**Background**

Small police bomb squads and site security teams need a tracked robot with an arm. They drive it by radio up to a suspicious object, look at it, pick it up and carry it off while the operator stays away. Most of them can't afford the large machines.

**Goals**
- Hold 5 kg at any reach of the arm, including 0.7 m ahead of the tracks.
- Pick objects up to 160 mm wide off the floor just ahead of the tracks.
- Drive at 0.8 m/s, climb a 25° slope and turn on the spot.
- Clear rubble 80 mm high.
- Carry a camera that pans and tilts. Its height is set by hand before a run, over at least 150 mm, with the lens at 1.0 m or more at the top.
- Work for two hours of mixed duty. The battery is changed in the field within five minutes, with one hand tool.
- When the stop button is pressed or power fails, every drive stops, the arm keeps its load and the robot doesn't roll away.

**Constraints**
- No wider than 750 mm, for doorways.
- No higher than 1.2 m with the camera at its lowest, for the van.
- No heavier than 110 kg, so that four people can lift it.
- 24 V supply, to suit the squads' chargers.
- Rain, puddles and mud.
- 100 robots a year, at a factory cost of about 6,000 euros each.
- The maker is a small machining and sheet-metal shop. It has nobody who welds aluminium, and it pays for moulds only where thousands of one part are needed.

The designer's answer:

**What the tracks and the arm must deliver**

I allot 80 kg to the robot, but the pieces add up nearer to 92 kg, so I size with 92 kg plus the 5 kg load: 952 N. On a 25° slope, with 10% rolling resistance, that needs 402 + 86 = 488 N, or 244 N a side. Turning on the spot with a friction of 0.7 needs 0.7 × 952 × 0.646 / (4 × 0.546) = 197 N a side, plus 48 N of rolling. The two cases are equal.

The arm's worst case is 5 kg straight out. With the jaws nearly shut, the load lies 1.59 m from the shoulder: 78 N m. The arm's own parts, about 19 kg by estimate, add about 150 N m. The shoulder must give about 230 N m.

**A track that its tyres tighten**

A toothed drive wheel with a sprung idler would need a special wheel, a guided arm and a spring on each side. Instead, three bought 4.10/3.50-4 pneumatic wheels a side run inside a track of 40 links. The tyres drive it by friction and take up its slack when they are inflated. Every second link carries a bent aluminium guide over the tyre's walls. The others carry a filler plate of the same thickness, so each link gives the tyre a flat strip 26 mm wide.

Links are glass-filled nylon, 53.8 mm in pitch and 104 mm wide. At 8,000 a year they earn a mould. They grow in the damp and their pins wear. I estimate that the track's tension falls from 370 N to 210 N over its life, against 180 N needed in the wet. That is thin, but the tyres run at 1.2 bar and may go to 2.

**Six driven wheels, two motors**

A track driven by friction grips best when all three of its wheels drive it. One 40 N m right-angle gearmotor a side sits on the middle axle, and two chains lead to the end axles. At the links' radius of 135 mm it gives 40 / 0.135 = 296 N. At 66 rpm the track runs 16 × 53.8 × 1.1 = 947 mm/s.

Each 20 mm axle runs in two 6204 bearings, one in the side wall and one in an inner wall. If half the weight lands on one end wheel while the track pulls, the outer bearing sees about 1.7 kN and the axle 88 MPa. Acetal shoes on jack screws, set from under the floor, tension the chains.

**A hull without welds**

Nobody welds here, and a cast hull has no business at 100 a year. The hull is laser-cut 6061 plate, 3 mm for floor, deck and ends and 4 mm for the bearing walls, screwed to 10 mm square bars. Dowels from wall to bar to floor keep each axle's bearings in line. The deck lies on a foam gasket, with spacers that let its screws be tightened on metal.

**Lifting at the shoulder**

A geared pivot would need a large reducer and a brake. Linear actuators with self-locking screws hold the load by themselves. Their shortest lever is 148 mm, with the boom at its lowest, 5°. One 1,000 N actuator gives 148 N m there and can't lift the load; two give 295 N m. They push on a 12 mm cross pin that overhangs the boom by 41 mm. At the 1,250 N peak that is 51 N m and about 305 MPa, so the pin is 42CrMo4. It must be ordered quenched and tempered, to yield at 900 MPa. Their feet stand over the inner walls.

There is no turret. It would add a large bearing and another drive, which the cost aim can't spare, and the tracks can aim the arm. The price is that fine aiming depends on skid steering.

**Reaching out and working close**

A fixed boom long enough for the full reach would put a hanging gripper 340 mm ahead of the tracks at the nearest. So the boom telescopes by 250 mm. An 80 × 60 mm tube slides inside two 6 mm plates. Two acetal pads take its moment: by estimate 720 N on the lower one, over 26 × 60 mm, or 0.46 MPa. Ball slides only steady it. A third actuator moves it.

The elbow needs about 43 N m with the forearm level. A worm gearmotor of 24 N m through 16 and 36 teeth gives about 50 N m after losses, and holds without power. A knock on the gripper could break the worm, so the gear is clamped between friction linings: 2 × 0.35 × 4,760 N × 25.5 mm = 85 N m. At that friction the worm sees at most 38 N m. But friction varies: the slip torque must be measured, dry and greasy, against the load's 43 N m and the worm's peak rating, which its maker has yet to give.

**Turning and gripping**

A 10 N m planetary motor with a brake rolls the wrist by ±172°. A 5 kg load held 100 mm off its axis asks 4.9 N m.

A screw pushes a bronze nut with 1,400 N, and slotted yokes turn the cranks that carry two parallel jaws. Nearly shut, each jaw presses with 700 × 26.8 / 95 = 197 N; fully open, with about 500 N. The jaws open to 180 mm. Links, fingers and pads are laser-cut stainless steel. Bare steel pads would leave nothing to wear off, but 5 kg on a thin object needs a friction of 0.12, which grease can deny them. A dropped bomb may go off, so each pad carries a glued facing of ribbed nitrile rubber, 3 mm thick. The facings wear, and take 6 mm of the opening. The nut can run 0.8 mm further than new facings let it, so the jaws still close when the rubber is worn down to the steel.

**Seeing over the arm**

The camera stands on a 40 mm tube that slides 200 mm inside a 45 mm one. Screws on a split brass ring clamp it without marking the tube. A small planetary motor pans the head and a self-locking servo tilts it.

**Power, stop and leads**

A 24 V, 30 Ah pack lies low in the rear of the hull. The stop button opens a contactor that cuts every drive, and closes the track motors' spring brakes. Worms and screws hold the arm, a brake holds the wrist, and the camera stays on. The leads of elbow, wrist and gripper pass through a drag chain on the boom. The gripper's lead hangs in a free loop, held at both ends, because the wrist needs its length.

**Made in a small shop**

Plates and bent sheet come off the laser, bars off the saw, shafts and housings off the lathe. Only a few blocks are milled from solid. Moulds are bought for links and fillers alone. The jaws' facings are cut from ribbed sheet. The track pins, 8,000 a year, are cold-headed from wire, and the elbow's gears are hobbed. Motors, actuators, slides, wheels, chains, camera and lamp are catalogue parts.

**Assembly and service**

Each drive side is built on its inner wall and lowered onto the floor. Then come the battery's sleeve, the outer walls, the finished deck, the boom, the forearm and the mast. The tracks are closed round soft tyres, which are then inflated. Between the two gearmotors there are 36 mm, and the axle's stub is 32 mm long, so one slides off with the other in place. The battery leaves through a rear hatch with four M5 screws and meets its plug blind.

**Check against the brief**

- 5 kg at any reach: met for the drives, about 230 of 295 N m at the shoulder and 43 of 50 at the elbow. Tipping on level ground: met by estimate; about the front axle, load and arm pull with 5 × 1.03 + 19 × 0.24 = 10 kg m, against 73 × 0.32 = 23 kg m. Grip on wet or greasy objects: to be tested.
- 0.7 m ahead: met, 0.81 m to the middle of the open pads.
- Floor pick-up: met, about 90 mm ahead of the tracks, but with the jaws wide open their tips reach the floor with only 3 mm to spare; opened to 170 mm, they have 13 mm. Width of 160 mm: met, 180 mm between the rubber facings.
- Speed: met, 0.95 m/s without slip.
- Slope and turning: met for torque, 245 of 296 N a side. Grip, and driving onto a ramp, where the tail's rollers touch after about 13°: to be tested.
- Clearance: met, 89 mm under the tail's rollers and 97 mm under the hull's screws.
- Camera: met, 200 mm of travel and the lens at 1.17 m.
- Two hours: to be tested; the pack allows 360 W on average.
- Battery change: to be tested; one 3 mm key.
- Stop and hold: to be tested on a slope with a load.
- Width: met, 655 mm over the track pins. Height: met, 1.08 m at worst tilt.
- Mass: to be tested; 92 kg by estimate.
- 24 V: met for the supply. Chargers: open; the pack is lithium-ion, and the squads must be asked whether theirs suit it. Rain and mud: to be tested; the lift actuators, grip motor and tilt servo are in the open, and their orders must name a sealing class.
- Cost: not costed; quotes and shop hours must be added up against the 6,000 euros before release. Flat plates, catalogue drives, no turret and only two moulded parts serve it.

Other trade-offs remain. The jaws take 11 s to close fully. The controller, not a stop, keeps the jaws off the hull, the camera's tail off the antenna and the camera off the boom. This hazard stays open: the controller must be shown to stop these drives when a sensor fails, or stops must be added.

design.py (build123d, millimetres) builds the pieces and their assembly, and ends with product, the parts list, where each made piece names the folder of its shop programs. Its other words: bodies: what moves as one, the first standing still; joins: how the copies of a body hold; joints: a tree, each at 0 in the pose drawn; stops: copies that meet at the end of a range; loops: pins that close a linkage; couples: gears, screws, belts and cables; rolls: how it runs on the floor; cables: drawn only; order: each copy with the way it comes from, and how far; show: about six seconds of the product at work; along: threaded on before the wire is fixed; yearly: how many are made in a year; spec: the ratings, loads, sizes and flows of such a product; drives: what moves each axis; tools: tool points with their payload. Part 1 of 6:

FILE: design.py
"""Tracked bomb disposal robot: six driven wheels in link tracks, a telescopic arm with a parallel gripper, and a camera mast.

The gripper points to -x and the robot's left side is -y. Each link of the arm has a frame of its own: x along it, y to the left, z up.
"""

import math
from collections import defaultdict
from contextlib import contextmanager
from functools import cache

from build123d import *


# ---- Fasteners: clearance holes, heads (diameter, height) and key sizes by thread
CLEAR = {3: 3.4, 4: 4.5, 5: 5.5, 6: 6.6, 8: 9}
BUTTON_HEAD = {3: (5.7, 1.65), 4: (7.6, 2.2), 5: (9.5, 2.75), 6: (10.5, 3.3), 8: (14, 4.4)}
CAP_HEAD = {3: (5.5, 3), 4: (7, 4), 5: (8.5, 5), 6: (10, 6), 8: (13, 8)}
SUNK_HEAD = {3: 6.72, 4: 8.96, 5: 11.2, 6: 13.44}
HEX_KEY = {3: 2, 4: 2.5, 5: 3, 6: 4, 8: 5}
LOCK_NUT = {4: (7, 3.2, 5), 5: (8, 4.7, 6.2), 6: (10, 5.2, 7)}  # across flats, height of the hexagon, height over the insert
# Ball bearings, ISO 15: bore, outside of the inner ring, outside, width
BEARINGS = {"6204": (20, 28.6, 47, 14), "6004": (20, 27, 42, 12), "6002": (15, 20.4, 32, 9), "6802": (15, 17.9, 24, 5), "6201": (12, 18.3, 32, 10)}
THICK_WASHER, WIDE_WASHER = (5.3, 15, 2), (6.4, 18, 1.6)  # DIN 7349 M5, ISO 7093 M6
NYLON_WASHER = {5: (5.3, 10, 1), 6: (6.4, 12, 1.6)}
CLINCH_NUT = (6.4, 0.9, 8.7, 2)  # M5: shank and body, each diameter and height
E_CLIPS = {5: (11, 4.1, 0.7), 9: (18.4, 7.6, 1.1)}  # DIN 6799 by its groove: outside, opening, thickness
CIRCLIPS = {12: (11.5, 1), 15: (14.3, 1), 20: (19, 1.2), 32: (33.7, 1.2), 42: (44.5, 1.75)}  # DIN 471 on shafts, DIN 472 in the 32 and 42 mm bores: groove, thickness
CIRCLIP_FORM = {12: (3.3, 1.8, 1.7, 3.3), 15: (3.6, 2.2, 1.7, 3.3), 20: (4, 2.6, 2, 3.6), 32: (5.4, 3.2, 2.5, 6.6), 42: (5.9, 4.1, 2.5, 7.1)}  # lugs, back, plier holes, gap
P_CLIP_T, P_CLIP_WIDTH, P_CLIP_TAB = 1.2, 10, 5  # nylon cable clips: the band, and the tab on each side of the hole
RIVET_NUT = {4: (6.1, 8.7, 4.5), 5: (7, 9.8, 5.5)}  # hole, length as set, length of the thread
LEAD_IN, JOURNAL_FIT, SLIP_FIT, CLIP_PLAY, DOWEL = 0.5, 0.01, 0.02, 0.1, 4
KEY_DEPTH = {3: (1.8, 1.4), 5: (3, 2.3), 6: (3.5, 2.8)}  # DIN 6885: in the shaft, in the hub

# ---- Tracks and wheels
LINK_PITCH, LINK_WIDTH, KNUCKLE_R, LINK_WALL = 53.8, 104, 6.5, 3
LINKS_ROUND_A_WHEEL, LINKS_TO_AN_AXLE = 16, 6
LINK_R = LINK_PITCH / 2 / math.tan(math.pi / LINKS_ROUND_A_WHEEL)  # from an axle to the middle of a link
FINGER_Y, FINGER_PLAY = (10.5, 31.5), 0.4
CLEAT, CLEAT_Y = 24, (-35, 0, 35)
PIN_D, PIN_HOLE, PIN_HEAD, PIN_KNURL = 6, 6.2, (10, 2.5), (6.26, 10)
PIN_LENGTH, PIN_CLIP, PIN_GROOVE = 107.5, 5, (104.6, 105.35)  # an E-clip on the hull's side keeps each pin in
GUIDE_WIDTH, GUIDE_T, GUIDE_SPAN, GUIDE_HIGH, GUIDE_SCREW_Y, GUIDE_SEAT, NUT_POCKET = 26, 3, 100, 58, 17.5, 1.5, 3.5
FILLER_LENGTH, FILLER_PEG, FILLER_HEAD, FILLER_DIMPLE = 64, (4.4, 4.25), (7, 2.5), (2.5, 2)  # a plate closes the seat of each link that has no guide
AXLE_PITCH, AXLE_Z, TRACK_Y = round(LINKS_TO_AN_AXLE * LINK_PITCH, 1), 152, 273
AXLE_X = (-AXLE_PITCH, 0, AXLE_PITCH)
# The tyres are the track's tensioners. It is closed round them flat; pumped up and free, they would be 5.3 mm proud of the guides and fillers, which is 33 mm of its length.
TYRE_D, TYRE_WIDTH, BEAD_D, RIM_WIDTH, RIM_D, RIM_T = 262, 88, 100, 55, 122, 2  # tyre 4.10/3.50-4 as it bulges between the links; free, it is 265 across
WHEEL_BOLT_R, HUB_NOSE_D, HUB_END_Y = 38, 44, 312

# ---- Hull
HULL_LENGTH, HULL_WIDTH, FLOOR_Z, DECK_Z = 750, 420, 102, 300
PLATE_T, WALL_T, GASKET_T, BAR = 3, 4, 3, 10  # thicknesses, gasket and corner bars
GASKET_SPACER = (5.3, 10, 2)  # one at each screw through a gasket: the screw is tight on metal, and the foam is squeezed by a third
WALL_Z0, WALL_Z1 = FLOOR_Z + PLATE_T, DECK_Z - PLATE_T
GASKET_Z = WALL_Z1 - GASKET_SPACER[2]  # the outer walls and their bars end here; the inner ones reach the deck
SIDE_Y = HULL_WIDTH / 2 - WALL_T  # inside of a side wall
END_X = HULL_LENGTH / 2 - PLATE_T  # inside of an end wall
INNER_Y = 96  # inner bearing walls
BAR_X = END_X - BAR  # where the long bars end
BAR_Y = (INNER_Y + WALL_T + BAR / 2, SIDE_Y - BAR / 2)
BAR_Z, INNER_BAR_Z = ((WALL_Z0 + BAR / 2, top - BAR / 2) for top in (GASKET_Z, WALL_Z1))
RAIL, CROSS_RAIL_X, CROSS_RAIL_LENGTH, LONG_RAIL_Y = 40, 351, 430, 50  # 40 x 40 profile, slot 8
RAIL_LIP, RAIL_BORE, RAIL_Z = 4.3, 6.8, DECK_Z + RAIL / 2
LONG_BAR_WALL_X, LONG_BAR_PLATE_X = (-340, -265, -90, 90, 265, 340), (-CROSS_RAIL_X, -255, -160, 0, 160, 255, CROSS_RAIL_X)
WALL_DOWEL_X, FLOOR_DOWEL_X = (-210, 210), (-300, 300)  # from wall to bar and from bar to floor: they keep an axle's two bearings in line
LONG_RAIL_BOLT_X = (-290, -180, 180, 290)  # from under the deck, beside the actuators' feet and the shoulder
END_BAR_WALL_Y, END_BAR_PLATE_Y, CORNER_Z = (-170, 170), (-140, -45, 45, 140), ((150, 250), (165, 235))
HULL_WINDOWS = [(s * x, z, length, high) for s in (-1, 1) for x, z, length, high in ((80, 238, 130, 72), (255, 218, 180, 44), (165, 154, 200, 54))]  # service ways
WALL_LEAD_X, WALL_LEAD_Z, WALL_CLIPS = (165, 200, 250), 273, [(x, z) for x in (0, -225) for z in (257, 281)]  # leads cross the inner walls in grommets, and run along them in clips
WALL_POCKET, WALL_POCKET_R, WALL_POCKET_X, WALL_POCKET_Z = (112, 156, 2), 10, (-222, -101, 101, 222), 200  # they save weight on the inside of the side walls

# ---- Axles: stations along y from the middle of the robot
AXLE_D, SPACER_D, HOUSING_D, HOUSING_LENGTH, HOUSING_PILOT, HOUSING_BOLT_R = 20, 25, 68, 18, 42, 28.5
AXLE_FIT, SEAL = 0.03, (25, 35, 7)  # the plated axle slides through its bearings, sprockets and hub
CHAIN_PITCH, CHAIN_ROLLER, CHAIN_LINKS, SPROCKET_TEETH, SPROCKET_LENGTH, TOOTH_WIDTH = 12.7, 7.75, 66, 15, 28, 4.5  # ISO 606, chain 083
CHAIN_R = CHAIN_PITCH / 2 / math.sin(math.pi / SPROCKET_TEETH)
# A shoe on two jack screws lifts each chain's lower run until it slopes by CHAIN_BEND; 23 mm more takes up 1% of wear
CHAIN_BEND, PLATE_R, SHOE, SHOE_R, SHOE_RIB = 6.5, 5.1, (50, (-20, 18), 18), 95, (4.4, 1.1)
# The chain is 12.9 wide over its pins, and its joining link, with the clip toward the inner wall, 1.5 more: the screws clear it by 2.5 outside and 3 inside
CHAIN_PIN, JACK_SCREWS = (4, 12.9), [(-14, -14), (14, 12)]
BEARING_FLOAT = 0.4  # the second bearing of a shaft stands so far off its shoulder, and takes up the plates' tolerances
STACK_Y0, STACK_Y1 = INNER_Y + WALL_T + HOUSING_LENGTH, SIDE_Y - HOUSING_LENGTH - BEARING_FLOAT  # between the two bearings
SHORT_SPACER = (STACK_Y1 - STACK_Y0) / 2 - SPROCKET_LENGTH
LONG_SPACER = SHORT_SPACER + SPROCKET_LENGTH
SPROCKET_Y = (STACK_Y0 + SHORT_SPACER, STACK_Y0 + LONG_SPACER)
COLLAR_Y = STACK_Y0 - BEARINGS["6204"][3]
HUB_Y = STACK_Y1 + BEARINGS["6204"][3] + LONG_SPACER
SPROCKET_KEY, HUB_KEY, HUB_KEY_Y = 22, 50, 273
DRIVE_KEY, DRIVE_KEY_Y, DRIVE_STUB_Y = 28, 80, 64  # one gearmotor slides off its stub with the other in place
DRIVE_BOX, DRIVE_RISE, DRIVE_MOTOR_D = (104, 78, 84), 40, 76
DRIVE_BOLTS = [(x, z) for x in (-42, 42) for z in (-24, 24)]

# ---- Electrics in the hull
BATTERY, BATTERY_X, TRAY_T, TRAY_HIGH, TRAY_HALF, TRAY_LIP, STRAP_WIDTH = (270, 118, 100), 220, 2, 16, 86, (80, 36), 160
BATTERY_PAD, PAD_SQUEEZED, RIVET_HEAD, BATTERY_GRIP_Z = (140, 100, 3), 2.5, 1, 68
BATTERY_PLUG, PLUG_POLE_Y, PLUG_SCREW_Y, BATTERY_PLUG_Z = (16, 50, 30), 9, 19, 20  # it stands on the tray's lip, and the pack slides onto it
STRAP_BOLTS, STRAP_WINDOW, TRAY_WINDOW = [(x, y) for x in (-55, 55) for y in (-76, 76)], (116, 76), (196, 66)
HATCH, HATCH_OPENING, HATCH_BUFFER, BUFFER_Z = (156, 132, 14), (122, 105), (80, 30, 25), -26  # in the rear wall, between the tail's arms
HATCH_SCREWS = [(y, z) for y in (-69.5, 69.5) for z in (-38, 38)]
SHELF_X, SHELF_Z, SHELF_LENGTH, SHELF_FLANGE, SHELF_BOLT_X, SHELF_BOLT_Z = 250, 236, 200, 24, (-80, 80), 251
STANDOFF, BOARD_T, BOARD_CORNER = 8, 1.6, 3
POWER_BOARD, POWER_BOARD_AT, CONTROL_BOARD, BOARD_HOLE_INSET = (120, 80), (20, -38), (170, 130), 5
POWER_PLUGS = {"minus": (-42, 33), "stop": (-20, 33), "coil": (12, 33), "arm": (41, 33), "trunk": (53, -9), "control": (-53, -18), "amplifier": (-53, 8)}
CONTACTOR_Y, CONTACTOR_X, CONTACTOR_SPAN, DIODE_X, DIODE_SPAN, MINUS_POST_X, MINUS_POST_SPAN = 45, 40, 60, -26, 30, -74, 36
AMPLIFIER, AMPLIFIER_Z, AMPLIFIER_BOLTS = (130, 90, 32), 200, [(y, z) for y in (-57, 57) for z in (-37, 37)]
PANEL_DEVICES, PANEL_THREAD = {"Stop button": (150, 245), "Isolator": (-150, 245), "Charge socket": (-150, 205)}, 22
PANEL_FUSES, FUSE_THREAD = {"Arm fuse": (62, 268), "Control fuse": (-182, 245), "Charge fuse": (-182, 205)}, 16  # each beside its tap, and changed from outside
GLAND_Y = (-42, 12)
GLAND_Z, GLAND_THREAD, GLAND_BORE, BUNDLE_BORE = 262, 25, 10, 17
GROMMET_HOLE, GROMMET_BORE, GROMMET_D, GROMMET_LIP, GROMMET_FLANGE = 12, 8, 16, 13.5, 2

# ---- Rear posts, boxes, tail and lamp
POST_Y, POST_TOP = 65, 730
BACK_X, BACK_T, BACK_WIDTH, BACK_Z = CROSS_RAIL_X + RAIL / 2, 2, 330, (305, 690)
BACK_BOLTS = [(y, z) for y in (-POST_Y, POST_Y) for z in (RAIL_Z, 385, 668)]
BOX_X = BACK_X + BACK_T + 4  # the boxes stand on feet, clear of the screw heads
CASE, CASE_LID, CASE_WALL, CASE_Y, CASE_Z = (190, 280, 70), 22, 3, -70, 541
CASE_FEET = [(y, z) for y in (-80, 80) for z in (-112, 112)]
CASE_GLANDS, CASE_GLAND_Z, BOARD_RISE, RECEIVER_RISE = (-63, -21, 21, 63), 44, 2, 102
CONTROL_PLUGS = {"lamp": (-78, -46), "left lift": (-66, -46), "arm": (-43, -46), "mast": (-8, -46), "supply": (16, -46), "video": (32, -46), "tracks": (44, -46),
                 "right lift": (58, -46), "reach": (73, -46), "receiver": (-20, 56)}
VIDEO_BOX, VIDEO_Y, VIDEO_Z = (110, 214, 128), 110, 528  # the case's lid swings past it to 97 degrees
VIDEO_SOCKET, VIDEO_FEET = (-40, 30), [(y, z) for y in (-12, 42) for z in (-90, 90)]
TAIL_Y, TAIL_T, TAIL_Z, TAIL_HIGH = 82, 6, 122, 28
TAIL_POST, TAIL_POST_Z, TAIL_ARM_BOLT_Z, TAIL_GUSSET = 20, (103, 297), (122, 200), (60, 212)
ROLLERS, ROLLER_D, ROLLER_WIDTH = ((683, 126), (721, 106)), 34, 15
TAIL_TRAY_X, TAIL_TRAY_Z, TAIL_TRAY_BOLT_X = (420, 662), (96, 130), (450, 540, 595, 645)
LAMP_AT, LAMP_D, LAMP_WIDTH, BRACKET_SHEET = (-310, -158, 414), 78, 80, 3
LAMP_LEG, LAMP_FOOT, LAMP_FOOT_BOLTS, LAMP_TIE_Z, LAMP_CAP_SCREW = 38, 32, [(x, 21) for x in (-10, 10)], 366, (-33, 18)

# ---- Shoulder and boom: x along the boom from the shoulder
SHOULDER, BOOM_ANGLE = (240, 436), 23
BOOM_X, BOOM_DEPTH, BOOM_INSIDE, SIDE_T, COVER_T = (-48, 688), 128, 86, 6, 2
BOOM_Y = BOOM_INSIDE / 2 + SIDE_T
PIVOT_D, BUSH_D, BUSH_FLANGE = 20, 23, 1
CHEEK_Y, CHEEK_T = BOOM_Y + BUSH_FLANGE + SIDE_T, 5
PIVOT_SCREWS = [(-30, 32), (26, 32), (-28, -12), (27, -33)]
BRACKET_X, BRACKET_PEAK, BRACKET_HEEL, BRACKET_FOOT, BRACKET_T = (228, 292), 43, 12, 6, 9
BRACKET_BOLT_X, CHEEK_BOLTS = (236, 259, 282), [(239, 371), (264, 357)]
SPACER_AT = [(613, 46), (516, 46), (379, 46), (339, 46), (-32, -46)]
SPARE_HOLES, SLIDE_HOLE_X = [(x, 46) for x in (84, 164, 245, 300)], (369, 547, 616)
COVER_SCREW_X = (-36, 120, 230, 340, 450, 555, 645, 676)
ARM_CLIP_AT = [(x, BOOM_Y - SIDE_T / 2) for x in COVER_SCREW_X[1:6:2]]  # three screws of the top cover also hold the arm cable's clips
LIFT_PIN, FOOT_PIN, LIFT_Y, EYE_D = (188, 44), (-213, 330), 90, 12
FOOT_X, FOOT_INSIDE, FOOT_T, FOOT_BOLT_X = (-55, 11), 22, 5, (-44, -22)
ACTUATOR_BODY, ACTUATOR_WIDTH, ACTUATOR_TUBE_D, ROD_D, ACTUATOR_CAP = (12, 130, 41), 38, 34, 22, 32
ACTUATOR_SEAMS, ACTUATOR_GLAND = (32, 120), (6, 45)
LIFT_CLOSED, LIFT_STROKE, LIFT_TUBE_END = 312, 200, 269
REACH_CLOSED, REACH_STROKE, REACH_TUBE_END, REACH_ANCHOR_X = 360, 250, 317, 40
STAGE_Z, STAGE, STAGE_WALL, STAGE_X = -9, (60, 80), 3, (175, 770)
STAGE_INSIDE = STAGE[0] / 2 - STAGE_WALL
SLIDE_X, SLIDE_HIGH, SLIDE_T, SLIDE_STUD_X = (138, 688), 45, 1.2, (178, 246, 388, 566, 635)
RUNNER_X, RUNNER_HIGH, RUNNER_DEEP, RUNNER_SCREW_X = (170, 720), 27, 7.5, (215, 360, 545)
# Two wear pads take the inner boom's moment, and the slides only steady it; their nuts are tightened with the tube lying between the pads.
# With 5 kg at full reach the upper pad bears 560 N and the lower one, at the mouth, 720 N: under 0.5 MPa each
UPPER_PAD, UPPER_PAD_AT, UPPER_PAD_GROOVE, LOWER_PAD, LOWER_PAD_SCREW_Y = (32, 10), SPACER_AT[1], (22, 5.5), 26, 16
PAD_CHEEK, PAD_PLAY, PAD_SIDE_PLAY = 8, 0.05, 0.3
DRAG_Y, DRAG_WIDTH, DRAG_HIGH, DRAG_PITCH = -22, 30, 24, 28
DRAG_LOOP = [(569, 78), (207, 78), (187, 116), (201, 149), (232, 160), (395, 145), (664, 136)]
DRAG_HEAD = [(664.5, 136), (676, 136), (702, 116), (708, 72), (708, 31)]
DRAG_BOLT_X, DRAG_FOOT_X, DRAG_FOOT_SCREWS = (535, 557), 708, [(701, 2), (715, 2)]

# ---- Elbow: x from the elbow axis
ELBOW_X, ELBOW_ANGLE = 812, 93
HEAD_X, HEAD_HIGH, HEAD_T = (-90, 41), 82, 10
HEAD_Y = STAGE[0] / 2 + HEAD_T
HEAD_SCREWS, HEAD_COVER_X, HEAD_SPARE_SCREW = [(x, z) for x in (-82, -52) for z in (-32, 32)], (-67, 24), (-74, -20)
MODULE, GEAR_TEETH, PINION_TEETH, GEAR_WIDTH, GEAR_Y = 2, 36, 16, 16, -23
BACKLASH = 0.15
GEAR_CENTRES = MODULE * (GEAR_TEETH + PINION_TEETH) / 2
PINION_AT = (-GEAR_CENTRES, 0)
# The gear is squeezed between two linings by a disc spring, with 4760 N: it slips at 85 N m, just above the drive's peak, and the gearmotor never sees more than 38
LINING, CLUTCH_SEAT, CLUTCH_FLANGE_T, CLUTCH_PLATE_T, CLUTCH_WEAR, CLUTCH_END, CLUTCH_DOWEL_R = (40.2, 62, 2.5), 40, 4, 5, 1, 12, 16.25
CLUTCH_NOSE = 19  # the hub bears on the inner ring of the 6002 only
DISC_SPRING, CLUTCH_NUT, CLUTCH_PITCH = (25.4, 50, 2, 2.35), (25, 38, 7), 1.5  # DIN 2093 B 50, 3.4 high when free; DIN 981 KM5
ELBOW_BOX_X, ELBOW_BOX, ELBOW_MOTOR_BOLTS = (-112, -32), (31, 54), [(x, z) for x in (-92, -42) for z in (-22, 22)]  # the gearmotor's box and its flange holes
MOUNT_X, MOUNT_PLAY, MOUNT_COUNTERBORE, PINION_ROOM = (-98, -36), 0.3, (7.5, 4.5), (38, 31)
ELBOW_SHAFT_D, ELBOW_FLANGE_D, ELBOW_BOLT_R, ELBOW_KEY, PINION_BORE = 15, 38, 12.5, 40, 14
ELBOW_DOWEL_R, ELBOW_DOWEL_DEPTH = 14, 3.5  # four dowels pass the elbow's torque from the flange to the forearm
ELBOW_SHIM_T, ELBOW_FLOAT, PIN_SHIM = 1, 0.8, (12, 18, 1)  # they take up the tolerances of the inner boom's extruded tube; shims are picked to suit it
REACH_PIN_GRIP = STAGE[1] + PIN_SHIM[2]
ELBOW_DRIVE_BOLTS, SENSOR_BOLTS, TIE_AT = [(-77, -18), (-77, 18)], [(20, -18), (20, 18)], (10, -25, 90)
ANCHOR_AT, ANCHOR_T = (-85, DRAG_Y, 70), 3  # both leads are tied to a tongue of the drag chain's end bracket

# ---- Forearm and wrist
FOREARM_LENGTH, FOREARM_DEPTH, FOREARM_Y, FOREARM_COVER_X = 280, 86, 47, 85
FOREARM_SCREW_X, FOREARM_SIDE_SCREWS = (97, 170, 240), [(106, -33), (232, -33), (232, 33)]
WRIST_BLOCK, WRIST_LIP, WRIST_BLOCK_BOLT_Z, WRIST_PLATE_BOLT = 32, 2, (-16, 16), 28
WRIST_WEB, WRIST_POCKET, WRIST_POCKET_Y = (66, 18), (16, 26), 35  # steps and pockets in the block's back save weight
WRIST_SPACER, SENSOR_T = (4.3, 8, 12), 10  # the angle sensor lies between the block and the motor's plate
WRIST_SHAFT_D, WRIST_SPIGOT, WRIST_DRIVE = 10, (20, 3.5), (62, 120, 150, 165)
WRIST_STOP_R, WRIST_STOP_D = 35, 6  # a dowel in the flange's rim meets this one in the block
WRIST_RANGE = round(180 - math.degrees(math.asin((WRIST_STOP_D + DOWEL) / 2 / WRIST_STOP_R)), 1)
WRIST_MOTOR_D, WRIST_MOTOR_BOLT_R, WRIST_PLATE_T, WRIST_FLANGE_D, WRIST_BOLT_R, HAND_X = 42, 17.5, 4, 60, 22, 7

# ---- Gripper: x from the end of the forearm, jaws open along y
GRIP_T, FRAME_WIDTH, FRAME_Z, LINK_PLAY = 4, 100, 50, 0.25
OUTER_PIVOT, INNER_PIVOT, JAW_LINK, JAW_ANGLE = (28, 40), (62, 18), 95, 68
CRANK, CRANK_ANGLE, CRANK_PIN_D, CRANK_PIN_THREAD = 32, 122, 6, 5
JAW_PIN, JAW_PIN_THREAD, JAW_PIN_LENGTH, JAW_PIN_HOLE, LINK_END = 8, 6, 12, 8.05, 14  # shoulder screws through tapped plates, with lock nuts behind
PAD_TOE = 0.7  # the pads' tips meet first, and the pins' play lets the heels follow
PAD_X, PAD_Y, PAD_T, PAD_FLANGE, PAD_SCREWS = (59, 123), -13, 2, 21, [(71, 1), (111, 1)]
PAD_RUBBER, PAD_GROOVE = 3, (2, 1.5)  # the facing's thickness; its grooves' width and depth
GRIP_BLOCK_X, GRIP_BLOCK_SCREW_X, GRIP_MOTOR_BOLT_Z = (48, 72), (54, 65), (-21, 21)
NUT_X, NUT_BAR, SPINDLE_END, SPINDLE_PITCH, STOP_PIN_D = 124, (24, 16), 142, 1.25, 3  # nut, pitch and the cross pin that stops the nut
# The nut's blade runs in two slotted guides, and dowels key the yokes to it: 1400 N on one jaw is 410 N at each end of a slot's flank, and 700 N on a dowel
NUT_BLADE, BLADE_PLAY, YOKE_THREAD, YOKE_DOWEL_X, GRIP_GUIDE_X, GRIP_GUIDE_Y = 10, 0.1, 5, (-8, 8), (47, 147), (25, 16, 7)
GRIP_SENSOR, GRIP_SENSOR_SCREWS, MAGNET = ((80, 131), (-16, -6), 8), [(86, -11), (124, -11)], (6, 3)  # it reads a magnet in the blade
GRIP_CLIP_AT = (-42, 24)  # holds the lead's end on the frame

# ---- Mast and camera
MAST_AT, MAST_D, UPPER_D, MAST_WALL = (228, -135), 45, 40, 2
FOOT_D, FOOT_BOLT_R, FOOT_HIGH, FOOT_NECK_D, MAST_Z, UPPER_Z = 112, 50, 48, 54, (318, 636), (360, 858)
COLLAR_D, COLLAR_Z, CLAMP_Z, GUIDE_PIN_Z, MAST_TRAVEL = 56, (612, 662), 645, 622, 200
MAST_SEAT, PLUG_SEAT, SEAT_FIT, MAST_PLAY = 44.6, 36.4, 0.1, 0.5  # the tubes are turned and bored where they are seated; the one that slides stays as drawn
CLAMP_RING, CLAMP_SLIT, CLAMP_PLAY = (44.4, 19), 4, 0.06  # a split ring spreads the three clamp screws' push over the tube
GUIDE_SLOT = (5.4, MAST_TRAVEL + 5)
MAST_CABLE_ANGLE, HOOD_LEAD, REACH_LEAD_Z = -20, (-4, 21), STAGE_Z + ACTUATOR_GLAND[1]  # cable ways
MAST_LEAD_Z, MAST_GROMMET, MAST_CLIP_ANGLE = 724, (5, 8, 12), 30  # the camera's lead is clipped under the head, and enters from a drip loop below the pan motor
PLUG_HIGH, PLUG_SCREW_Z, PAN_MOTOR_BOLT_R, PAN_HEAD_D, PAN_HEAD_T = 49, 848, 7.5, 52, 10  # pan drive
PAN_SPACER, PAN_SPACER_GROOVE, PAN_SET_Z = (16, 23.9, 20), (19, 4.2), 822  # between two bearings, which take the head's moment with 45 N for each g
PAN_RANGE, PAN_STOP_R, PAN_STOP_D, PAN_GROOVE = (-125, 185), 15.2, 2.5, (3, 3.5)  # the head's dowel runs in a groove of the plug, and stops the hood short of the antenna
TILT_AT, TILT_ANGLE, SERVO, SERVO_BOLTS = (5, 886), 14, (46, 44, 30), [(x, y) for x in (-15, 15) for y in (-15, 15)]
CRADLE_Y, CRADLE_T, CRADLE_TOP, CRADLE_LENGTH, CRADLE_BOLT_X, HORN_BOLT_X = 27, 2, 34, 96, (-36, 36), (-9, 9)
CAMERA_X, CAMERA_WIDTH, CAMERA_TOP, HOOD_TIP, HOOD_EDGE = (-92, 70, 119), 96, 138, -135, 88

X, Y, Z = Vector(1, 0, 0), Vector(0, 1, 0), Vector(0, 0, 1)
BASE = (Align.CENTER, Align.CENTER, Align.MIN)
SIDES = (-1, 1)


# ======================================================================== Features that many pieces share
def polar(r, angle, centre=(0, 0)):
    return centre[0] + r * math.cos(math.radians(angle)), centre[1] + r * math.sin(math.radians(angle))


def circle_of(r, count, start=45):
    return [polar(r, start + 360 * k / count) for k in range(count)]


def level(points, z):
    return [(x, y, z) for x, y in points]


def on_side(s, points, y):
    return [(x, s * y, z) for x, z in points]


def holes(points, way, d, depth):
    """Round holes that start at the points and run along way."""
    with Locations(*[Location(Plane(p, z_dir=way)) for p in points]):
        Cylinder(d / 2, depth, align=BASE, mode=Mode.SUBTRACT)


def bosses(points, way, d, height):
    with Locations(*[Location(Plane(p, z_dir=way)) for p in points]):
        Cylinder(d / 2, height, align=BASE)


def sunk_holes(points, way, thread, depth):
    """Clearance holes, countersunk for ISO 10642 heads."""
    holes(points, way, CLEAR[thread], depth)
    with Locations(*[Location(Plane(p, z_dir=way)) for p in points]):
        Cone(SUNK_HEAD[thread] / 2, CLEAR[thread] / 2, (SUNK_HEAD[thread] - CLEAR[thread]) / 2, align=BASE, mode=Mode.SUBTRACT)


def seat_of(number):
    """The bore that takes a bearing: a light press, lighter on the small rings."""
    outside = BEARINGS[number][2]
    return round(outside - (0.01 if outside < 30 else 0.02), 2)


def chamfered_hole(at, way, d, depth):
    holes([at], way, d, depth)
    with Locations(Location(Plane(at, z_dir=way))):
        Cone(d / 2 + LEAD_IN, d / 2, LEAD_IN, align=BASE, mode=Mode.SUBTRACT)


def guided_bore(d, z0, z1):
    """A bore along z with a lead-in at both ends."""
    chamfered_hole((0, 0, z0), Z, d, z1 - z0)
    chamfered_hole((0, 0, z1), -Z, d, z1 - z0)


def clip_groove(size, z, way):
    """A circlip's groove that begins at z and runs along +z or -z."""
    groove, thickness = CIRCLIPS[size]
    revolve(ring(*sorted((groove, 2 * size - groove)), *sorted((z, z + way * (thickness + CLIP_PLAY)))), mode=Mode.SUBTRACT)


def block(x, y, z, mode=Mode.ADD):
    """A box between the given limits."""
    with Locations((sum(x) / 2, sum(y) / 2, sum(z) / 2)):
        Box(abs(x[1] - x[0]), abs(y[1] - y[0]), abs(z[1] - z[0]), mode=mode)


def about(size):
    return -size / 2, size / 2


def outline(points, plane=Plane.XY):
    """A sketch through corners (x, y), or (x, y, radius) where a corner is rounded."""
    if sum(a[0] * b[1] - b[0] * a[1] for a, b in zip(points, points[1:] + points[:1])) < 0:
        points = points[::-1]
    with BuildSketch(plane, mode=Mode.PRIVATE) as sketch:
        Polygon(*[p[:2] for p in points], align=None)
        for x, y, radius in [p for p in points if len(p) == 3]:
            fillet(sketch.vertices().sort_by_distance((x, y, 0))[0], radius)
    return sketch.sketch


def half_section(points, edge=LEAD_IN):
    """The (radius, z) section of a turned piece, listed anticlockwise, with its outside corners chamfered as lead-ins."""
    corners = []
    for before, point, after in zip(points[-1:] + points[:-1], points, points[1:] + points[:1]):
        a, p, b = Vector(before[:2]), Vector(point[:2]), Vector(after[:2])
        square = abs((p - a).dot(b - p)) < 1e-6 and (p - a).cross(b - p).Z > 0
        if edge and square and len(point) == 2 and p.X > 0 and min((p - a).length, (b - p).length) > 2.1 * edge:
            corners += [tuple(p + (q - p).normalized() * edge)[:2] for q in (a, b)]
        else:
            corners.append(point)
    return outline(corners, Plane.XZ)


def ring(inside, outside, z0, z1, edge=0.0):
    return half_section([(inside / 2, z0), (outside / 2, z0), (outside / 2, z1), (inside / 2, z1)], edge)


def bend_radius(thickness):
    return thickness if thickness < 3 else 4


def strip(points, thickness, plane):
    """The section of a sheet that is bent at right angles along this middle line."""
    path, flanks = [Vector(p) for p in points], {s: [] for s in SIDES}
    lefts = [Z.cross(b - a).normalized() for a, b in zip(path, path[1:])]
    for p, before, after in zip(path, [Vector()] + lefts, lefts + [Vector()]):
        turn = before.cross(after).Z
        for s in SIDES:
            corner = tuple(p + (before + after) * s * thickness / 2)[:2]
            flanks[s].append((*corner, bend_radius(thickness) + (thickness if s * turn < 0 else 0)) if turn else corner)
    return outline(flanks[-1] + flanks[1][::-1], plane)


def channel(width, high, thickness, plane=Plane.YZ):
    """A U that stands on z = 0, by its outside sizes."""
    half = (width - thickness) / 2
    return strip([(-half, high), (-half, thickness / 2), (half, thickness / 2), (half, high)], thickness, plane)


def hat(width, high, half, thickness):
    """A top hat that stands on z = 0, by its outside width and height and its feet's reach from the middle."""
    side = [(half, thickness / 2), ((width - thickness) / 2, thickness / 2), ((width - thickness) / 2, high - thickness / 2)]
    return strip([(-y, z) for y, z in side] + side[::-1], thickness, Plane.YZ)


def key_seat(shaft, width, length, z):
    """A DIN 6885 seat on the +x side of a shaft along z."""
    with BuildSketch(Plane.YZ.offset(shaft / 2 - KEY_DEPTH[width][0]), mode=Mode.PRIVATE) as seat:
        with Locations((0, z)):
            SlotOverall(length, width, rotation=90)
    extrude(seat.sketch, amount=width, mode=Mode.SUBTRACT)


def keyway(bore, width, z):
    """A DIN 6885 keyway on the +x side of a bore along z."""
    block((0, bore / 2 + KEY_DEPTH[width][1]), about(width), z, Mode.SUBTRACT)


def spur_outline(teeth):
    """Involute teeth of 20 degrees, with one tooth on +x."""
    pitch = MODULE * teeth / 2
    base, root, tip = pitch * math.cos(math.radians(20)), pitch - 1.25 * MODULE, pitch + MODULE
    involute = lambda r: math.tan(math.acos(base / r)) - math.acos(base / r)
    half = lambda r: math.degrees((math.pi * MODULE / 2 - BACKLASH) / (2 * pitch) + involute(pitch) - involute(max(r, base)))
    radii = [max(base, root) + (tip - max(base, root)) * k / 4 for k in range(5)]
    with BuildSketch(mode=Mode.PRIVATE) as sketch:
        with BuildLine():
            for k in range(teeth):
                turn = 360 * k / teeth
                for way in SIDES:
                    Spline(*[polar(r, turn + way * half(r)) for r in radii])
                    if root < base:
                        Line(polar(root, turn + way * half(base)), polar(base, turn + way * half(base)))
                ThreePointArc(polar(tip, turn - half(tip)), polar(tip, turn), polar(tip, turn + half(tip)))
                ThreePointArc(polar(root, turn + half(root)), polar(root, turn + 180 / teeth), polar(root, turn + 360 / teeth - half(root)))
        make_face()
    return sketch.sketch


def boom_to_hull(x, z):
    return polar(z, 90 - BOOM_ANGLE, polar(x, 180 - BOOM_ANGLE, SHOULDER))


LIFT_TOP = boom_to_hull(*LIFT_PIN)
LIFT_LENGTH = math.dist(LIFT_TOP, FOOT_PIN)
LIFT_ANGLE = math.degrees(math.atan2(LIFT_TOP[1] - FOOT_PIN[1], LIFT_TOP[0] - FOOT_PIN[0]))
CRANK_PIN = polar(CRANK, JAW_ANGLE - CRANK_ANGLE, OUTER_PIVOT)
JAW_SHUT = [math.degrees(math.asin((rubber - INNER_PIVOT[1] - PAD_Y) / JAW_LINK)) for rubber in (PAD_RUBBER, 0)]  # with new facings, and with the rubber worn away
NUT_TRAVEL, NUT_ROOM = (CRANK_PIN[0] - polar(CRANK, shut - CRANK_ANGLE, OUTER_PIVOT)[0] for shut in JAW_SHUT)
FINGER_TOP = (OUTER_PIVOT[0] - INNER_PIVOT[0], OUTER_PIVOT[1] - INNER_PIVOT[1])
HOUSING_BOLTS = circle_of(HOUSING_BOLT_R, 4)
FLOOR_SCREWS = [(x, s * y) for x in LONG_BAR_PLATE_X for y in BAR_Y for s in SIDES] + [(s * (END_X - BAR / 2), y) for y in END_BAR_PLATE_Y for s in SIDES]
FLOOR_DOWELS = [(x, s * y) for x in FLOOR_DOWEL_X for y in BAR_Y for s in SIDES]
EDGE_SCREWS = [(x, s * BAR_Y[1]) for x in LONG_BAR_PLATE_X[1:-1] for s in SIDES]
DECK_SCREWS = EDGE_SCREWS + [(x, s * BAR_Y[0]) for x in LONG_BAR_PLATE_X[2:-2] for s in SIDES]
LONG_RAIL_BOLTS = [(x, s * LONG_RAIL_Y) for x in LONG_RAIL_BOLT_X for s in SIDES]
RAIL_SCREWS = [(x * CROSS_RAIL_X, y * BAR_Y[1]) for x in SIDES for y in SIDES]
FOOT_BOLTS = [(FOOT_PIN[0] + x, s * LIFT_Y) for x in FOOT_BOLT_X for s in SIDES]
MAST_BOLTS = [polar(FOOT_BOLT_R, 90 * k, MAST_AT) for k in range(4)]
LAMP_BOLTS = [(LAMP_AT[0] + x, LAMP_AT[1] + s * (LAMP_WIDTH / 2 - y)) for x, y in LAMP_FOOT_BOLTS for s in SIDES]
BATTERY_BOLTS = [(BATTERY_X + x, y) for x, y in STRAP_BOLTS]
BATTERY_Z = WALL_Z0 + TRAY_HIGH
HATCH_Z = BATTERY_Z + BATTERY[2] / 2 + 0.5
CHAIN_Y = [y + SPROCKET_LENGTH - TOOTH_WIDTH / 2 for y in SPROCKET_Y]
SHOES = [(e * AXLE_PITCH / 2, s * y, s) for e, y in zip(SIDES, CHAIN_Y) for s in SIDES]
SHOE_BOLTS = [(x + s * u, y + s * v) for x, y, s in SHOES for u, v in JACK_SCREWS]
WALL_DOWELS = [(x, BAR_Z[0]) for x in WALL_DOWEL_X]
CORNER_SIDE_SCREWS = [(s * (END_X - BAR / 2), z) for z in CORNER_Z[0] for s in SIDES]
END_SCREWS = [(y, z) for y in END_BAR_WALL_Y for z in BAR_Z] + [(s * BAR_Y[1], z) for z in CORNER_Z[1] for s in SIDES]
TAIL_POST_Y = TAIL_Y + TAIL_T + TAIL_POST / 2
MIDDLE_SCREWS = [(s * TAIL_POST_Y, z) for z in BAR_Z for s in SIDES]  # at the rear they also hold the tail's posts
TAIL_ARM_BOLTS = [((HULL_LENGTH + TAIL_POST) / 2, z) for z in TAIL_ARM_BOLT_Z]
SHELF_FEET = [(x + s * span / 2, CONTACTOR_Y) for x, span in ((CONTACTOR_X, CONTACTOR_SPAN), (DIODE_X, DIODE_SPAN), (MINUS_POST_X, MINUS_POST_SPAN)) for s in SIDES]


def board_holes(size):
    return [(x * (size[0] / 2 - BOARD_HOLE_INSET), y * (size[1] / 2 - BOARD_HOLE_INSET)) for x in (-1, 0, 1) for y in SIDES]


POWER_BOARD_POSTS = [(POWER_BOARD_AT[0] + x, POWER_BOARD_AT[1] + y) for x, y in board_holes(POWER_BOARD)]


# ======================================================================== Hull: plates lie in xy; a wall's y is the height above the floor
@cache
def make_floor():
    with BuildPart() as floor:
        with BuildSketch():
            RectangleRounded(HULL_LENGTH, HULL_WIDTH, 2)
        extrude(amount=PLATE_T)
        holes(level(FLOOR_SCREWS, 0), Z, CLEAR[5], PLATE_T)
        holes(level(BATTERY_BOLTS, 0), Z, CLEAR[5], PLATE_T)
        holes(level(SHOE_BOLTS, 0), Z, CLEAR[6], PLATE_T)
        holes(level(FLOOR_DOWELS, 0), Z, DOWEL, PLATE_T)
    return floor.part


@cache
def make_deck():
    with BuildPart() as deck:
        with BuildSketch():
            RectangleRounded(HULL_LENGTH, HULL_WIDTH, 2)
        extrude(amount=PLATE_T)
        holes(level(FOOT_BOLTS + LONG_RAIL_BOLTS, 0), Z, CLEAR[6], PLATE_T)
        holes(level(DECK_SCREWS + RAIL_SCREWS + MAST_BOLTS + LAMP_BOLTS, 0), Z, CLEAR[5], PLATE_T)
    return deck.part


@cache
def make_deck_gasket():
    """Closed-cell EPDM on the outer walls and their bars; its holes hold the spacers"""
    with BuildPart() as gasket:
        with BuildSketch():
            RectangleRounded(HULL_LENGTH, HULL_WIDTH, 2)
            Rectangle(2 * BAR_X, 2 * (SIDE_Y - BAR - GASKET_T), mode=Mode.SUBTRACT)
        extrude(amount=GASKET_T)
        holes(level(EDGE_SCREWS + RAIL_SCREWS, 0), Z, GASKET_SPACER[1], GASKET_T)
    return gasket.part


def wall_screws(bars):
    return [(x, z) for x in LONG_BAR_WALL_X for z in bars]


def bearing_wall(half_length, bars):
    """What the side and inner walls share: bored pilots and screws for three housings, screws for two bars, dowels for the lower."""
    block(about(2 * half_length), (WALL_Z0, bars[1] + BAR / 2), (0, WALL_T))
    holes([(x, AXLE_Z, 0) for x in AXLE_X], Z, HOUSING_PILOT, WALL_T)
    sunk_holes([(x + u, AXLE_Z + v, WALL_T) for x in AXLE_X for u, v in HOUSING_BOLTS], -Z, 5, WALL_T)
    holes(level(wall_screws(bars), 0), Z, CLEAR[5], WALL_T)
    holes(level(WALL_DOWELS, 0), Z, DOWEL, WALL_T)


@cache
def make_side_wall():
    with BuildPart() as wall:
        bearing_wall(HULL_LENGTH / 2, BAR_Z)
        holes(level(CORNER_SIDE_SCREWS, 0), Z, CLEAR[5], WALL_T)
        with BuildSketch():
            with Locations(*[(x, WALL_POCKET_Z) for x in WALL_POCKET_X]):
                RectangleRounded(*WALL_POCKET[:2], WALL_POCKET_R)
        extrude(amount=WALL_POCKET[2], mode=Mode.SUBTRACT)
    return wall.part


@cache
def make_inner_wall():
    with BuildPart() as wall:
        bearing_wall(BAR_X, INNER_BAR_Z)
        holes([(x, AXLE_Z + z, 0) for x, z in DRIVE_BOLTS], Z, CLEAR[6], WALL_T)
        holes([(s * SHELF_X + x, SHELF_BOLT_Z, 0) for x in SHELF_BOLT_X for s in SIDES], Z, CLEAR[4], WALL_T)
        holes([(s * x, WALL_LEAD_Z, 0) for x in WALL_LEAD_X for s in SIDES], Z, GROMMET_HOLE, WALL_T)
        holes(level(WALL_CLIPS, 0), Z, 4, WALL_T)
        with BuildSketch():
            for x, z, length, high in HULL_WINDOWS:
                with Locations((x, z)):
                    RectangleRounded(length, high, 9)
        extrude(amount=WALL_T, mode=Mode.SUBTRACT)
    return wall.part


@cache
def make_front_wall():
    with BuildPart() as wall:
        block(about(2 * SIDE_Y), (WALL_Z0, GASKET_Z), (0, PLATE_T))
        holes(level(END_SCREWS + MIDDLE_SCREWS, 0), Z, CLEAR[5], PLATE_T)
        holes([(y, AMPLIFIER_Z + z, 0) for y, z in AMPLIFIER_BOLTS], Z, CLEAR[4], PLATE_T)
    return wall.part


@cache
def make_rear_wall():
    with BuildPart() as wall:
        block(about(2 * SIDE_Y), (WALL_Z0, GASKET_Z), (0, PLATE_T))
        holes(level(END_SCREWS + MIDDLE_SCREWS, 0), Z, CLEAR[5], PLATE_T)
        holes(level(PANEL_DEVICES.values(), 0), Z, PANEL_THREAD + 0.3, PLATE_T)  # 22 mm panel devices, IEC 60947-5-1
        holes(level(PANEL_FUSES.values(), 0), Z, FUSE_THREAD + 0.3, PLATE_T)
        holes([(y, GLAND_Z, 0) for y in GLAND_Y], Z, GLAND_THREAD + 0.3, PLATE_T)  # M25 glands, EN 62444
        holes([(y, HATCH_Z + z, 0) for y, z in HATCH_SCREWS], Z, CLINCH_NUT[0], PLATE_T)
        with BuildSketch():
            with Locations((0, HATCH_Z)):
                RectangleRounded(*HATCH_OPENING, 4)
        extrude(amount=PLATE_T, mode=Mode.SUBTRACT)
    return wall.part


@cache
def make_battery_hatch():
    """Its two flanges stiffen it and serve as grips"""
    with BuildPart() as hatch:
        extrude(channel(HATCH[1], HATCH[2], TRAY_T), amount=HATCH[0] / 2, both=True)
        holes(level(HATCH_SCREWS, 0), Z, CLEAR[5], TRAY_T)
    return hatch.part


@cache
def make_hatch_gasket():
    """Closed-cell EPDM, stuck to the hatch"""
    with BuildPart() as gasket:
        with BuildSketch():
            RectangleRounded(HATCH[0], HATCH[1] - 4 * TRAY_T, 2)
            RectangleRounded(*HATCH_OPENING, 4, mode=Mode.SUBTRACT)
        extrude(amount=GASKET_T)
        holes(level(HATCH_SCREWS, 0), Z, GASKET_SPACER[1], GASKET_T)
    return gasket.part


@cache
def make_long_bar():
    with BuildPart() as bar:
        Box(2 * BAR_X, BAR, BAR)
        holes([(x, -BAR / 2, 0) for x in LONG_BAR_WALL_X], Y, 5, BAR)
        holes([(x, 0, -BAR / 2) for x in LONG_BAR_PLATE_X], Z, 5, BAR)
        holes([(x, -BAR / 2, 0) for x in WALL_DOWEL_X], Y, DOWEL, BAR)
        holes([(x, 0, -BAR / 2) for x in FLOOR_DOWEL_X], Z, DOWEL, BAR)
    return bar.part


@cache
def make_end_bar():
    with BuildPart() as bar:
        Box(BAR, 2 * SIDE_Y, BAR)
        holes([(-BAR / 2, y, 0) for y in END_BAR_WALL_Y + (-TAIL_POST_Y, TAIL_POST_Y)], X, 5, BAR)
        holes([(0, y, -BAR / 2) for y in END_BAR_PLATE_Y], Z, 5, BAR)
    return bar.part


@cache
def make_corner_post():
    with BuildPart() as post:
        block(about(BAR), about(BAR), (WALL_Z0 + BAR, GASKET_Z - BAR))
        holes([(0, -BAR / 2, z) for z in CORNER_Z[0]], Y, 5, BAR)
        holes([(-BAR / 2, 0, z) for z in CORNER_Z[1]], X, 5, BAR)
    return post.part


@cache
def make_battery_tray():
    """Holds the pack level with the hatch's sill; the lip at its front end carries the plug, which is the pack's stop."""
    front, top, (width, high) = -BATTERY[0] / 2 - BATTERY_PLUG[0], TRAY_HIGH - TRAY_T / 2, TRAY_LIP
    with BuildPart() as tray:
        extrude(hat(BATTERY[1] + 0.6, TRAY_HIGH, TRAY_HALF, TRAY_T), amount=BATTERY[0] / 2 - 8, both=True)
        extrude(strip([(0, top), (front - TRAY_T / 2, top), (front - TRAY_T / 2, top + high)], TRAY_T, Plane.XZ), amount=width / 2, both=True)
        holes(level(STRAP_BOLTS, 0), Z, CLEAR[5], TRAY_T)
        holes([(front, s * PLUG_SCREW_Y, TRAY_HIGH + BATTERY_PLUG_Z) for s in SIDES], -X, CLEAR[4], TRAY_T)
        with BuildSketch():
            RectangleRounded(*TRAY_WINDOW, 12)
        extrude(amount=TRAY_HIGH, mode=Mode.SUBTRACT)
    return tray.part


STRAP_Z = WALL_Z0 + TRAY_T + RIVET_HEAD
STRAP_INSIDE = BATTERY_Z + BATTERY[2] + PAD_SQUEEZED - STRAP_Z


@cache
def make_battery_strap():
    """With the tray it makes a sleeve, in which the pack slides."""
    with BuildPart() as strap:
        extrude(hat(BATTERY[1] + 1 + 2 * TRAY_T, STRAP_INSIDE + TRAY_T, TRAY_HALF, TRAY_T), amount=STRAP_WIDTH / 2, both=True)
        holes(level(STRAP_BOLTS, 0), Z, RIVET_NUT[5][0], TRAY_T)
        with BuildSketch(Plane.XZ):
            with Locations((0, STRAP_INSIDE / 2)):
                RectangleRounded(*STRAP_WINDOW, 12)
        extrude(amount=TRAY_HALF, both=True, mode=Mode.SUBTRACT)
    return strap.part

@cache
def make_board_shelf():
    with BuildPart() as shelf:
        extrude(channel(2 * INNER_Y, SHELF_FLANGE, TRAY_T), amount=SHELF_LENGTH / 2, both=True)
        holes([(x, -INNER_Y, SHELF_BOLT_Z - SHELF_Z) for x in SHELF_BOLT_X], Y, CLEAR[4], 2 * INNER_Y)
        holes(level(POWER_BOARD_POSTS, 0), Z, CLEAR[3], TRAY_T)
        holes(level(SHELF_FEET, 0), Z, CLEAR[4], TRAY_T)
    return shelf.part


def circuit_board(size):
    with BuildPart() as board:
        with BuildSketch():
            RectangleRounded(*size, BOARD_CORNER)
        extrude(amount=BOARD_T)
        holes(level(board_holes(size), 0), Z, 3.2, BOARD_T)
    return board.part


@cache
def make_power_board():
    return circuit_board(POWER_BOARD)


@cache
def make_control_board():
    return circuit_board(CONTROL_BOARD)


# ======================================================================== Running gear: z of an axle is the distance from the middle of the robot
@cache
def make_bearing_housing():
    seat, width = seat_of("6204"), BEARINGS["6204"][3]
    end = HOUSING_LENGTH + WALL_T
    with BuildPart() as housing:
        revolve(half_section([(seat / 2, 0), (HOUSING_D / 2, 0), (HOUSING_D / 2, HOUSING_LENGTH), (HOUSING_PILOT / 2 - SLIP_FIT, HOUSING_LENGTH),
                              (HOUSING_PILOT / 2 - SLIP_FIT, end), (SEAL[1] / 2, end), (SEAL[1] / 2, width), (seat / 2, width)]))
        holes(level(HOUSING_BOLTS, 0), Z, 5, HOUSING_LENGTH)
    return housing.part


def axle(stub):
    """A half axle with its collar, the seats of the sprocket and hub keys, and the end thread."""
    r, collar, end = (AXLE_D - AXLE_FIT) / 2, COLLAR_Y - 6, HUB_END_Y - 2
    inner = [(0, stub), (r, stub), (r, collar)] if stub else [(0, collar)]
    revolve(half_section(inner + [(SPACER_D / 2, collar), (SPACER_D / 2, COLLAR_Y), (r, COLLAR_Y), (r, end), (0, end)]))
    holes([(0, 0, end)], -Z, 8, 24)
    for y in SPROCKET_Y:
        key_seat(AXLE_D, 6, SPROCKET_KEY, y + SPROCKET_LENGTH / 2)
    key_seat(AXLE_D, 6, HUB_KEY, HUB_KEY_Y)


@cache
def make_wheel_axle():
    with BuildPart() as shaft:
        axle(None)
    return shaft.part


@cache
def make_drive_axle():
    with BuildPart() as shaft:
        axle(DRIVE_STUB_Y)
        key_seat(AXLE_D, 6, DRIVE_KEY, DRIVE_KEY_Y)
    return shaft.part


def sleeve(inside, outside, length, edge=0.3):
    with BuildPart() as piece:
        revolve(ring(inside, outside, 0, length, edge))
    return piece.part


@cache
def make_short_spacer():
    return sleeve(AXLE_D + 0.1, SPACER_D, SHORT_SPACER)


@cache
def make_long_spacer():
    return sleeve(AXLE_D + 0.1, SPACER_D, LONG_SPACER)


@cache
def make_chain_shoe():
    """The chain's plates slide over its crown, at z = 0, on both sides of a rib; turning the two screws from under the floor raises it"""
    length, (inner, outer), high = SHOE
    with BuildPart() as shoe:
        for y0, y1, rise in ((inner, outer, 0), (*about(SHOE_RIB[0]), SHOE_RIB[1])):
            with BuildSketch(Plane.XZ.offset(-y0)):
                with Locations((0, -SHOE_R)):
                    Circle(SHOE_R + rise)
                Rectangle(length, 2 * high, mode=Mode.INTERSECT)
            extrude(amount=y1 - y0, dir=Y)
        holes(level(JACK_SCREWS, -high), Z, 6, high)
    return shoe.part


@cache
def make_wheel_hub():
    face = TRACK_Y - RIM_T
    with BuildPart() as hub:
        revolve(half_section([(AXLE_D / 2, HUB_Y), (17, HUB_Y), (17, face - 8), (45, face - 8), (45, face), (HUB_NOSE_D / 2, face), (HUB_NOSE_D / 2, face + 6),
                              (17, face + 6), (17, HUB_END_Y), (AXLE_D / 2, HUB_END_Y)]))
        keyway(AXLE_D, 6, (HUB_Y, HUB_END_Y))
        holes(level(circle_of(WHEEL_BOLT_R, 4), face), -Z, 6, 8)
    return hub.part


@cache
def make_hub_washer():
    return sleeve(CLEAR[8], 38, 3, edge=0)


@cache
def make_track_link():
    """x along the track, z outward; three knuckles on the -x pin and two on the +x pin. Cored from the inside"""
    pin, w, (near, far), play = LINK_PITCH / 2, LINK_WIDTH / 2, FINGER_Y, FINGER_PLAY / 2
    tip, root, cleat_top = pin + KNUCKLE_R + 1, pin - KNUCKLE_R - 0.6, AXLE_Z - LINK_R
    plan = [(-tip, near - play), (-root, near - play), (-root, far + play), (-tip, far + play), (-tip, w), (root, w),
            (root, far - play), (tip, far - play), (tip, near + play), (root, near + play)]
    with BuildPart() as link:
        face = outline(plan + [(x, -y) for x, y in reversed(plan)])
        for way in SIDES:
            extrude(face, amount=KNUCKLE_R, dir=way * Z, taper=1)
        with BuildSketch(Plane.XZ):
            SlotCenterToCenter(LINK_PITCH, 2 * KNUCKLE_R)
        extrude(amount=w, both=True, mode=Mode.INTERSECT)
        with BuildSketch(Plane.XY.offset(KNUCKLE_R)):  # cleats
            with Locations(*[(0, y) for y in CLEAT_Y]):
                Rectangle(CLEAT, CLEAT)
        extrude(amount=cleat_top - KNUCKLE_R, taper=8)
        with Locations(*[(x, y, cleat_top - 1) for x in (-5, 5) for y in CLEAT_Y]):  # dimples
            Cone(2.5, 3, 1, align=BASE, mode=Mode.SUBTRACT)
        rib, wall, reach = GUIDE_SCREW_Y, 2.4, pin - PIN_HOLE / 2 - 1.8
        with BuildSketch(Plane.XY.offset(-KNUCKLE_R)):  # three cores between two ribs, reaching into the knuckles
            Rectangle(2 * (root - wall), LINK_WIDTH - 2 * wall)
            for way, y0, y1 in [(-1, -near, near)] + [(way, s * y0, s * y1) for s in SIDES for way, y0, y1 in ((1, near, far), (-1, far, w))]:
                with Locations((way * reach / 2, (y0 + y1) / 2)):
                    Rectangle(reach, abs(y1 - y0) - 2 * wall)
            with Locations(*[(0, s * rib) for s in SIDES]):
                Rectangle(LINK_PITCH, 1.8, mode=Mode.SUBTRACT)
        extrude(amount=2 * KNUCKLE_R - LINK_WALL, taper=1, mode=Mode.SUBTRACT)
        with BuildSketch(Plane.XY.offset(KNUCKLE_R - LINK_WALL)):
            with Locations(*[(0, y) for y in CLEAT_Y]):
                Rectangle(CLEAT - 2 * LINK_WALL + 1, CLEAT - 2 * LINK_WALL + 1)
        extrude(amount=cleat_top - KNUCKLE_R - 0.5, taper=8, mode=Mode.SUBTRACT)
        with Locations(*[(0, s * rib, -KNUCKLE_R) for s in SIDES]):  # bosses of the guide's screws
            Cone(5.2, 5.5, 2 * KNUCKLE_R - LINK_WALL, align=BASE)
        seat = GUIDE_WIDTH / 2 + 0.15
        extrude(outline([(-seat - 0.1, -KNUCKLE_R), (seat + 0.1, -KNUCKLE_R), (seat, GUIDE_SEAT - KNUCKLE_R), (-seat, GUIDE_SEAT - KNUCKLE_R)], Plane.XZ), amount=w, both=True, mode=Mode.SUBTRACT)
        holes([(0, s * rib, KNUCKLE_R) for s in SIDES], -Z, CLEAR[4], 2 * KNUCKLE_R)
        with BuildSketch(Plane.XY.offset(KNUCKLE_R)):  # pockets for the guide's nuts
            with Locations(*[(0, s * rib) for s in SIDES]):
                RegularPolygon(LOCK_NUT[4][0] / 2 + 0.1, 6, major_radius=False)
        extrude(amount=-NUT_POCKET, mode=Mode.SUBTRACT)
        holes([(s * pin, -w, 0) for s in SIDES], Y, PIN_HOLE, LINK_WIDTH)
    return link.part


@cache
def make_track_pin():
    """The head bears on z = 0; the knurled neck keeps the pin from turning in the link's outer knuckle."""
    (head, high), (neck, grip), r = PIN_HEAD, PIN_KNURL, PIN_D / 2
    with BuildPart() as pin:
        revolve(half_section([(0, -PIN_LENGTH), (r - LEAD_IN, -PIN_LENGTH), (r, LEAD_IN - PIN_LENGTH), (r, -grip - 1), (neck / 2, -grip), (neck / 2, 0),
                              (head / 2, 0), (head / 2, high, 1.5), (0, high)], edge=0))
        revolve(ring(PIN_CLIP, head, -PIN_GROOVE[1], -PIN_GROOVE[0]), mode=Mode.SUBTRACT)  # DIN 6799, size 5
    return pin.part


@cache
def make_track_guide():
    """One strip gives the outer and the inner tab, which reach over the tyre's walls."""
    with BuildPart() as guide:
        extrude(channel(GUIDE_SPAN, GUIDE_HIGH, GUIDE_T), amount=GUIDE_WIDTH / 2, both=True)
        with BuildSketch(Plane.XZ):
            SlotOverall(2 * GUIDE_HIGH, GUIDE_WIDTH, rotation=90)
        extrude(amount=GUIDE_SPAN, both=True, mode=Mode.INTERSECT)
        sunk_holes([(0, s * GUIDE_SCREW_Y, GUIDE_T) for s in SIDES], -Z, 4, GUIDE_T)
    return guide.part


FILLER_GRIP = 2 * KNUCKLE_R - GUIDE_SEAT - NUT_POCKET
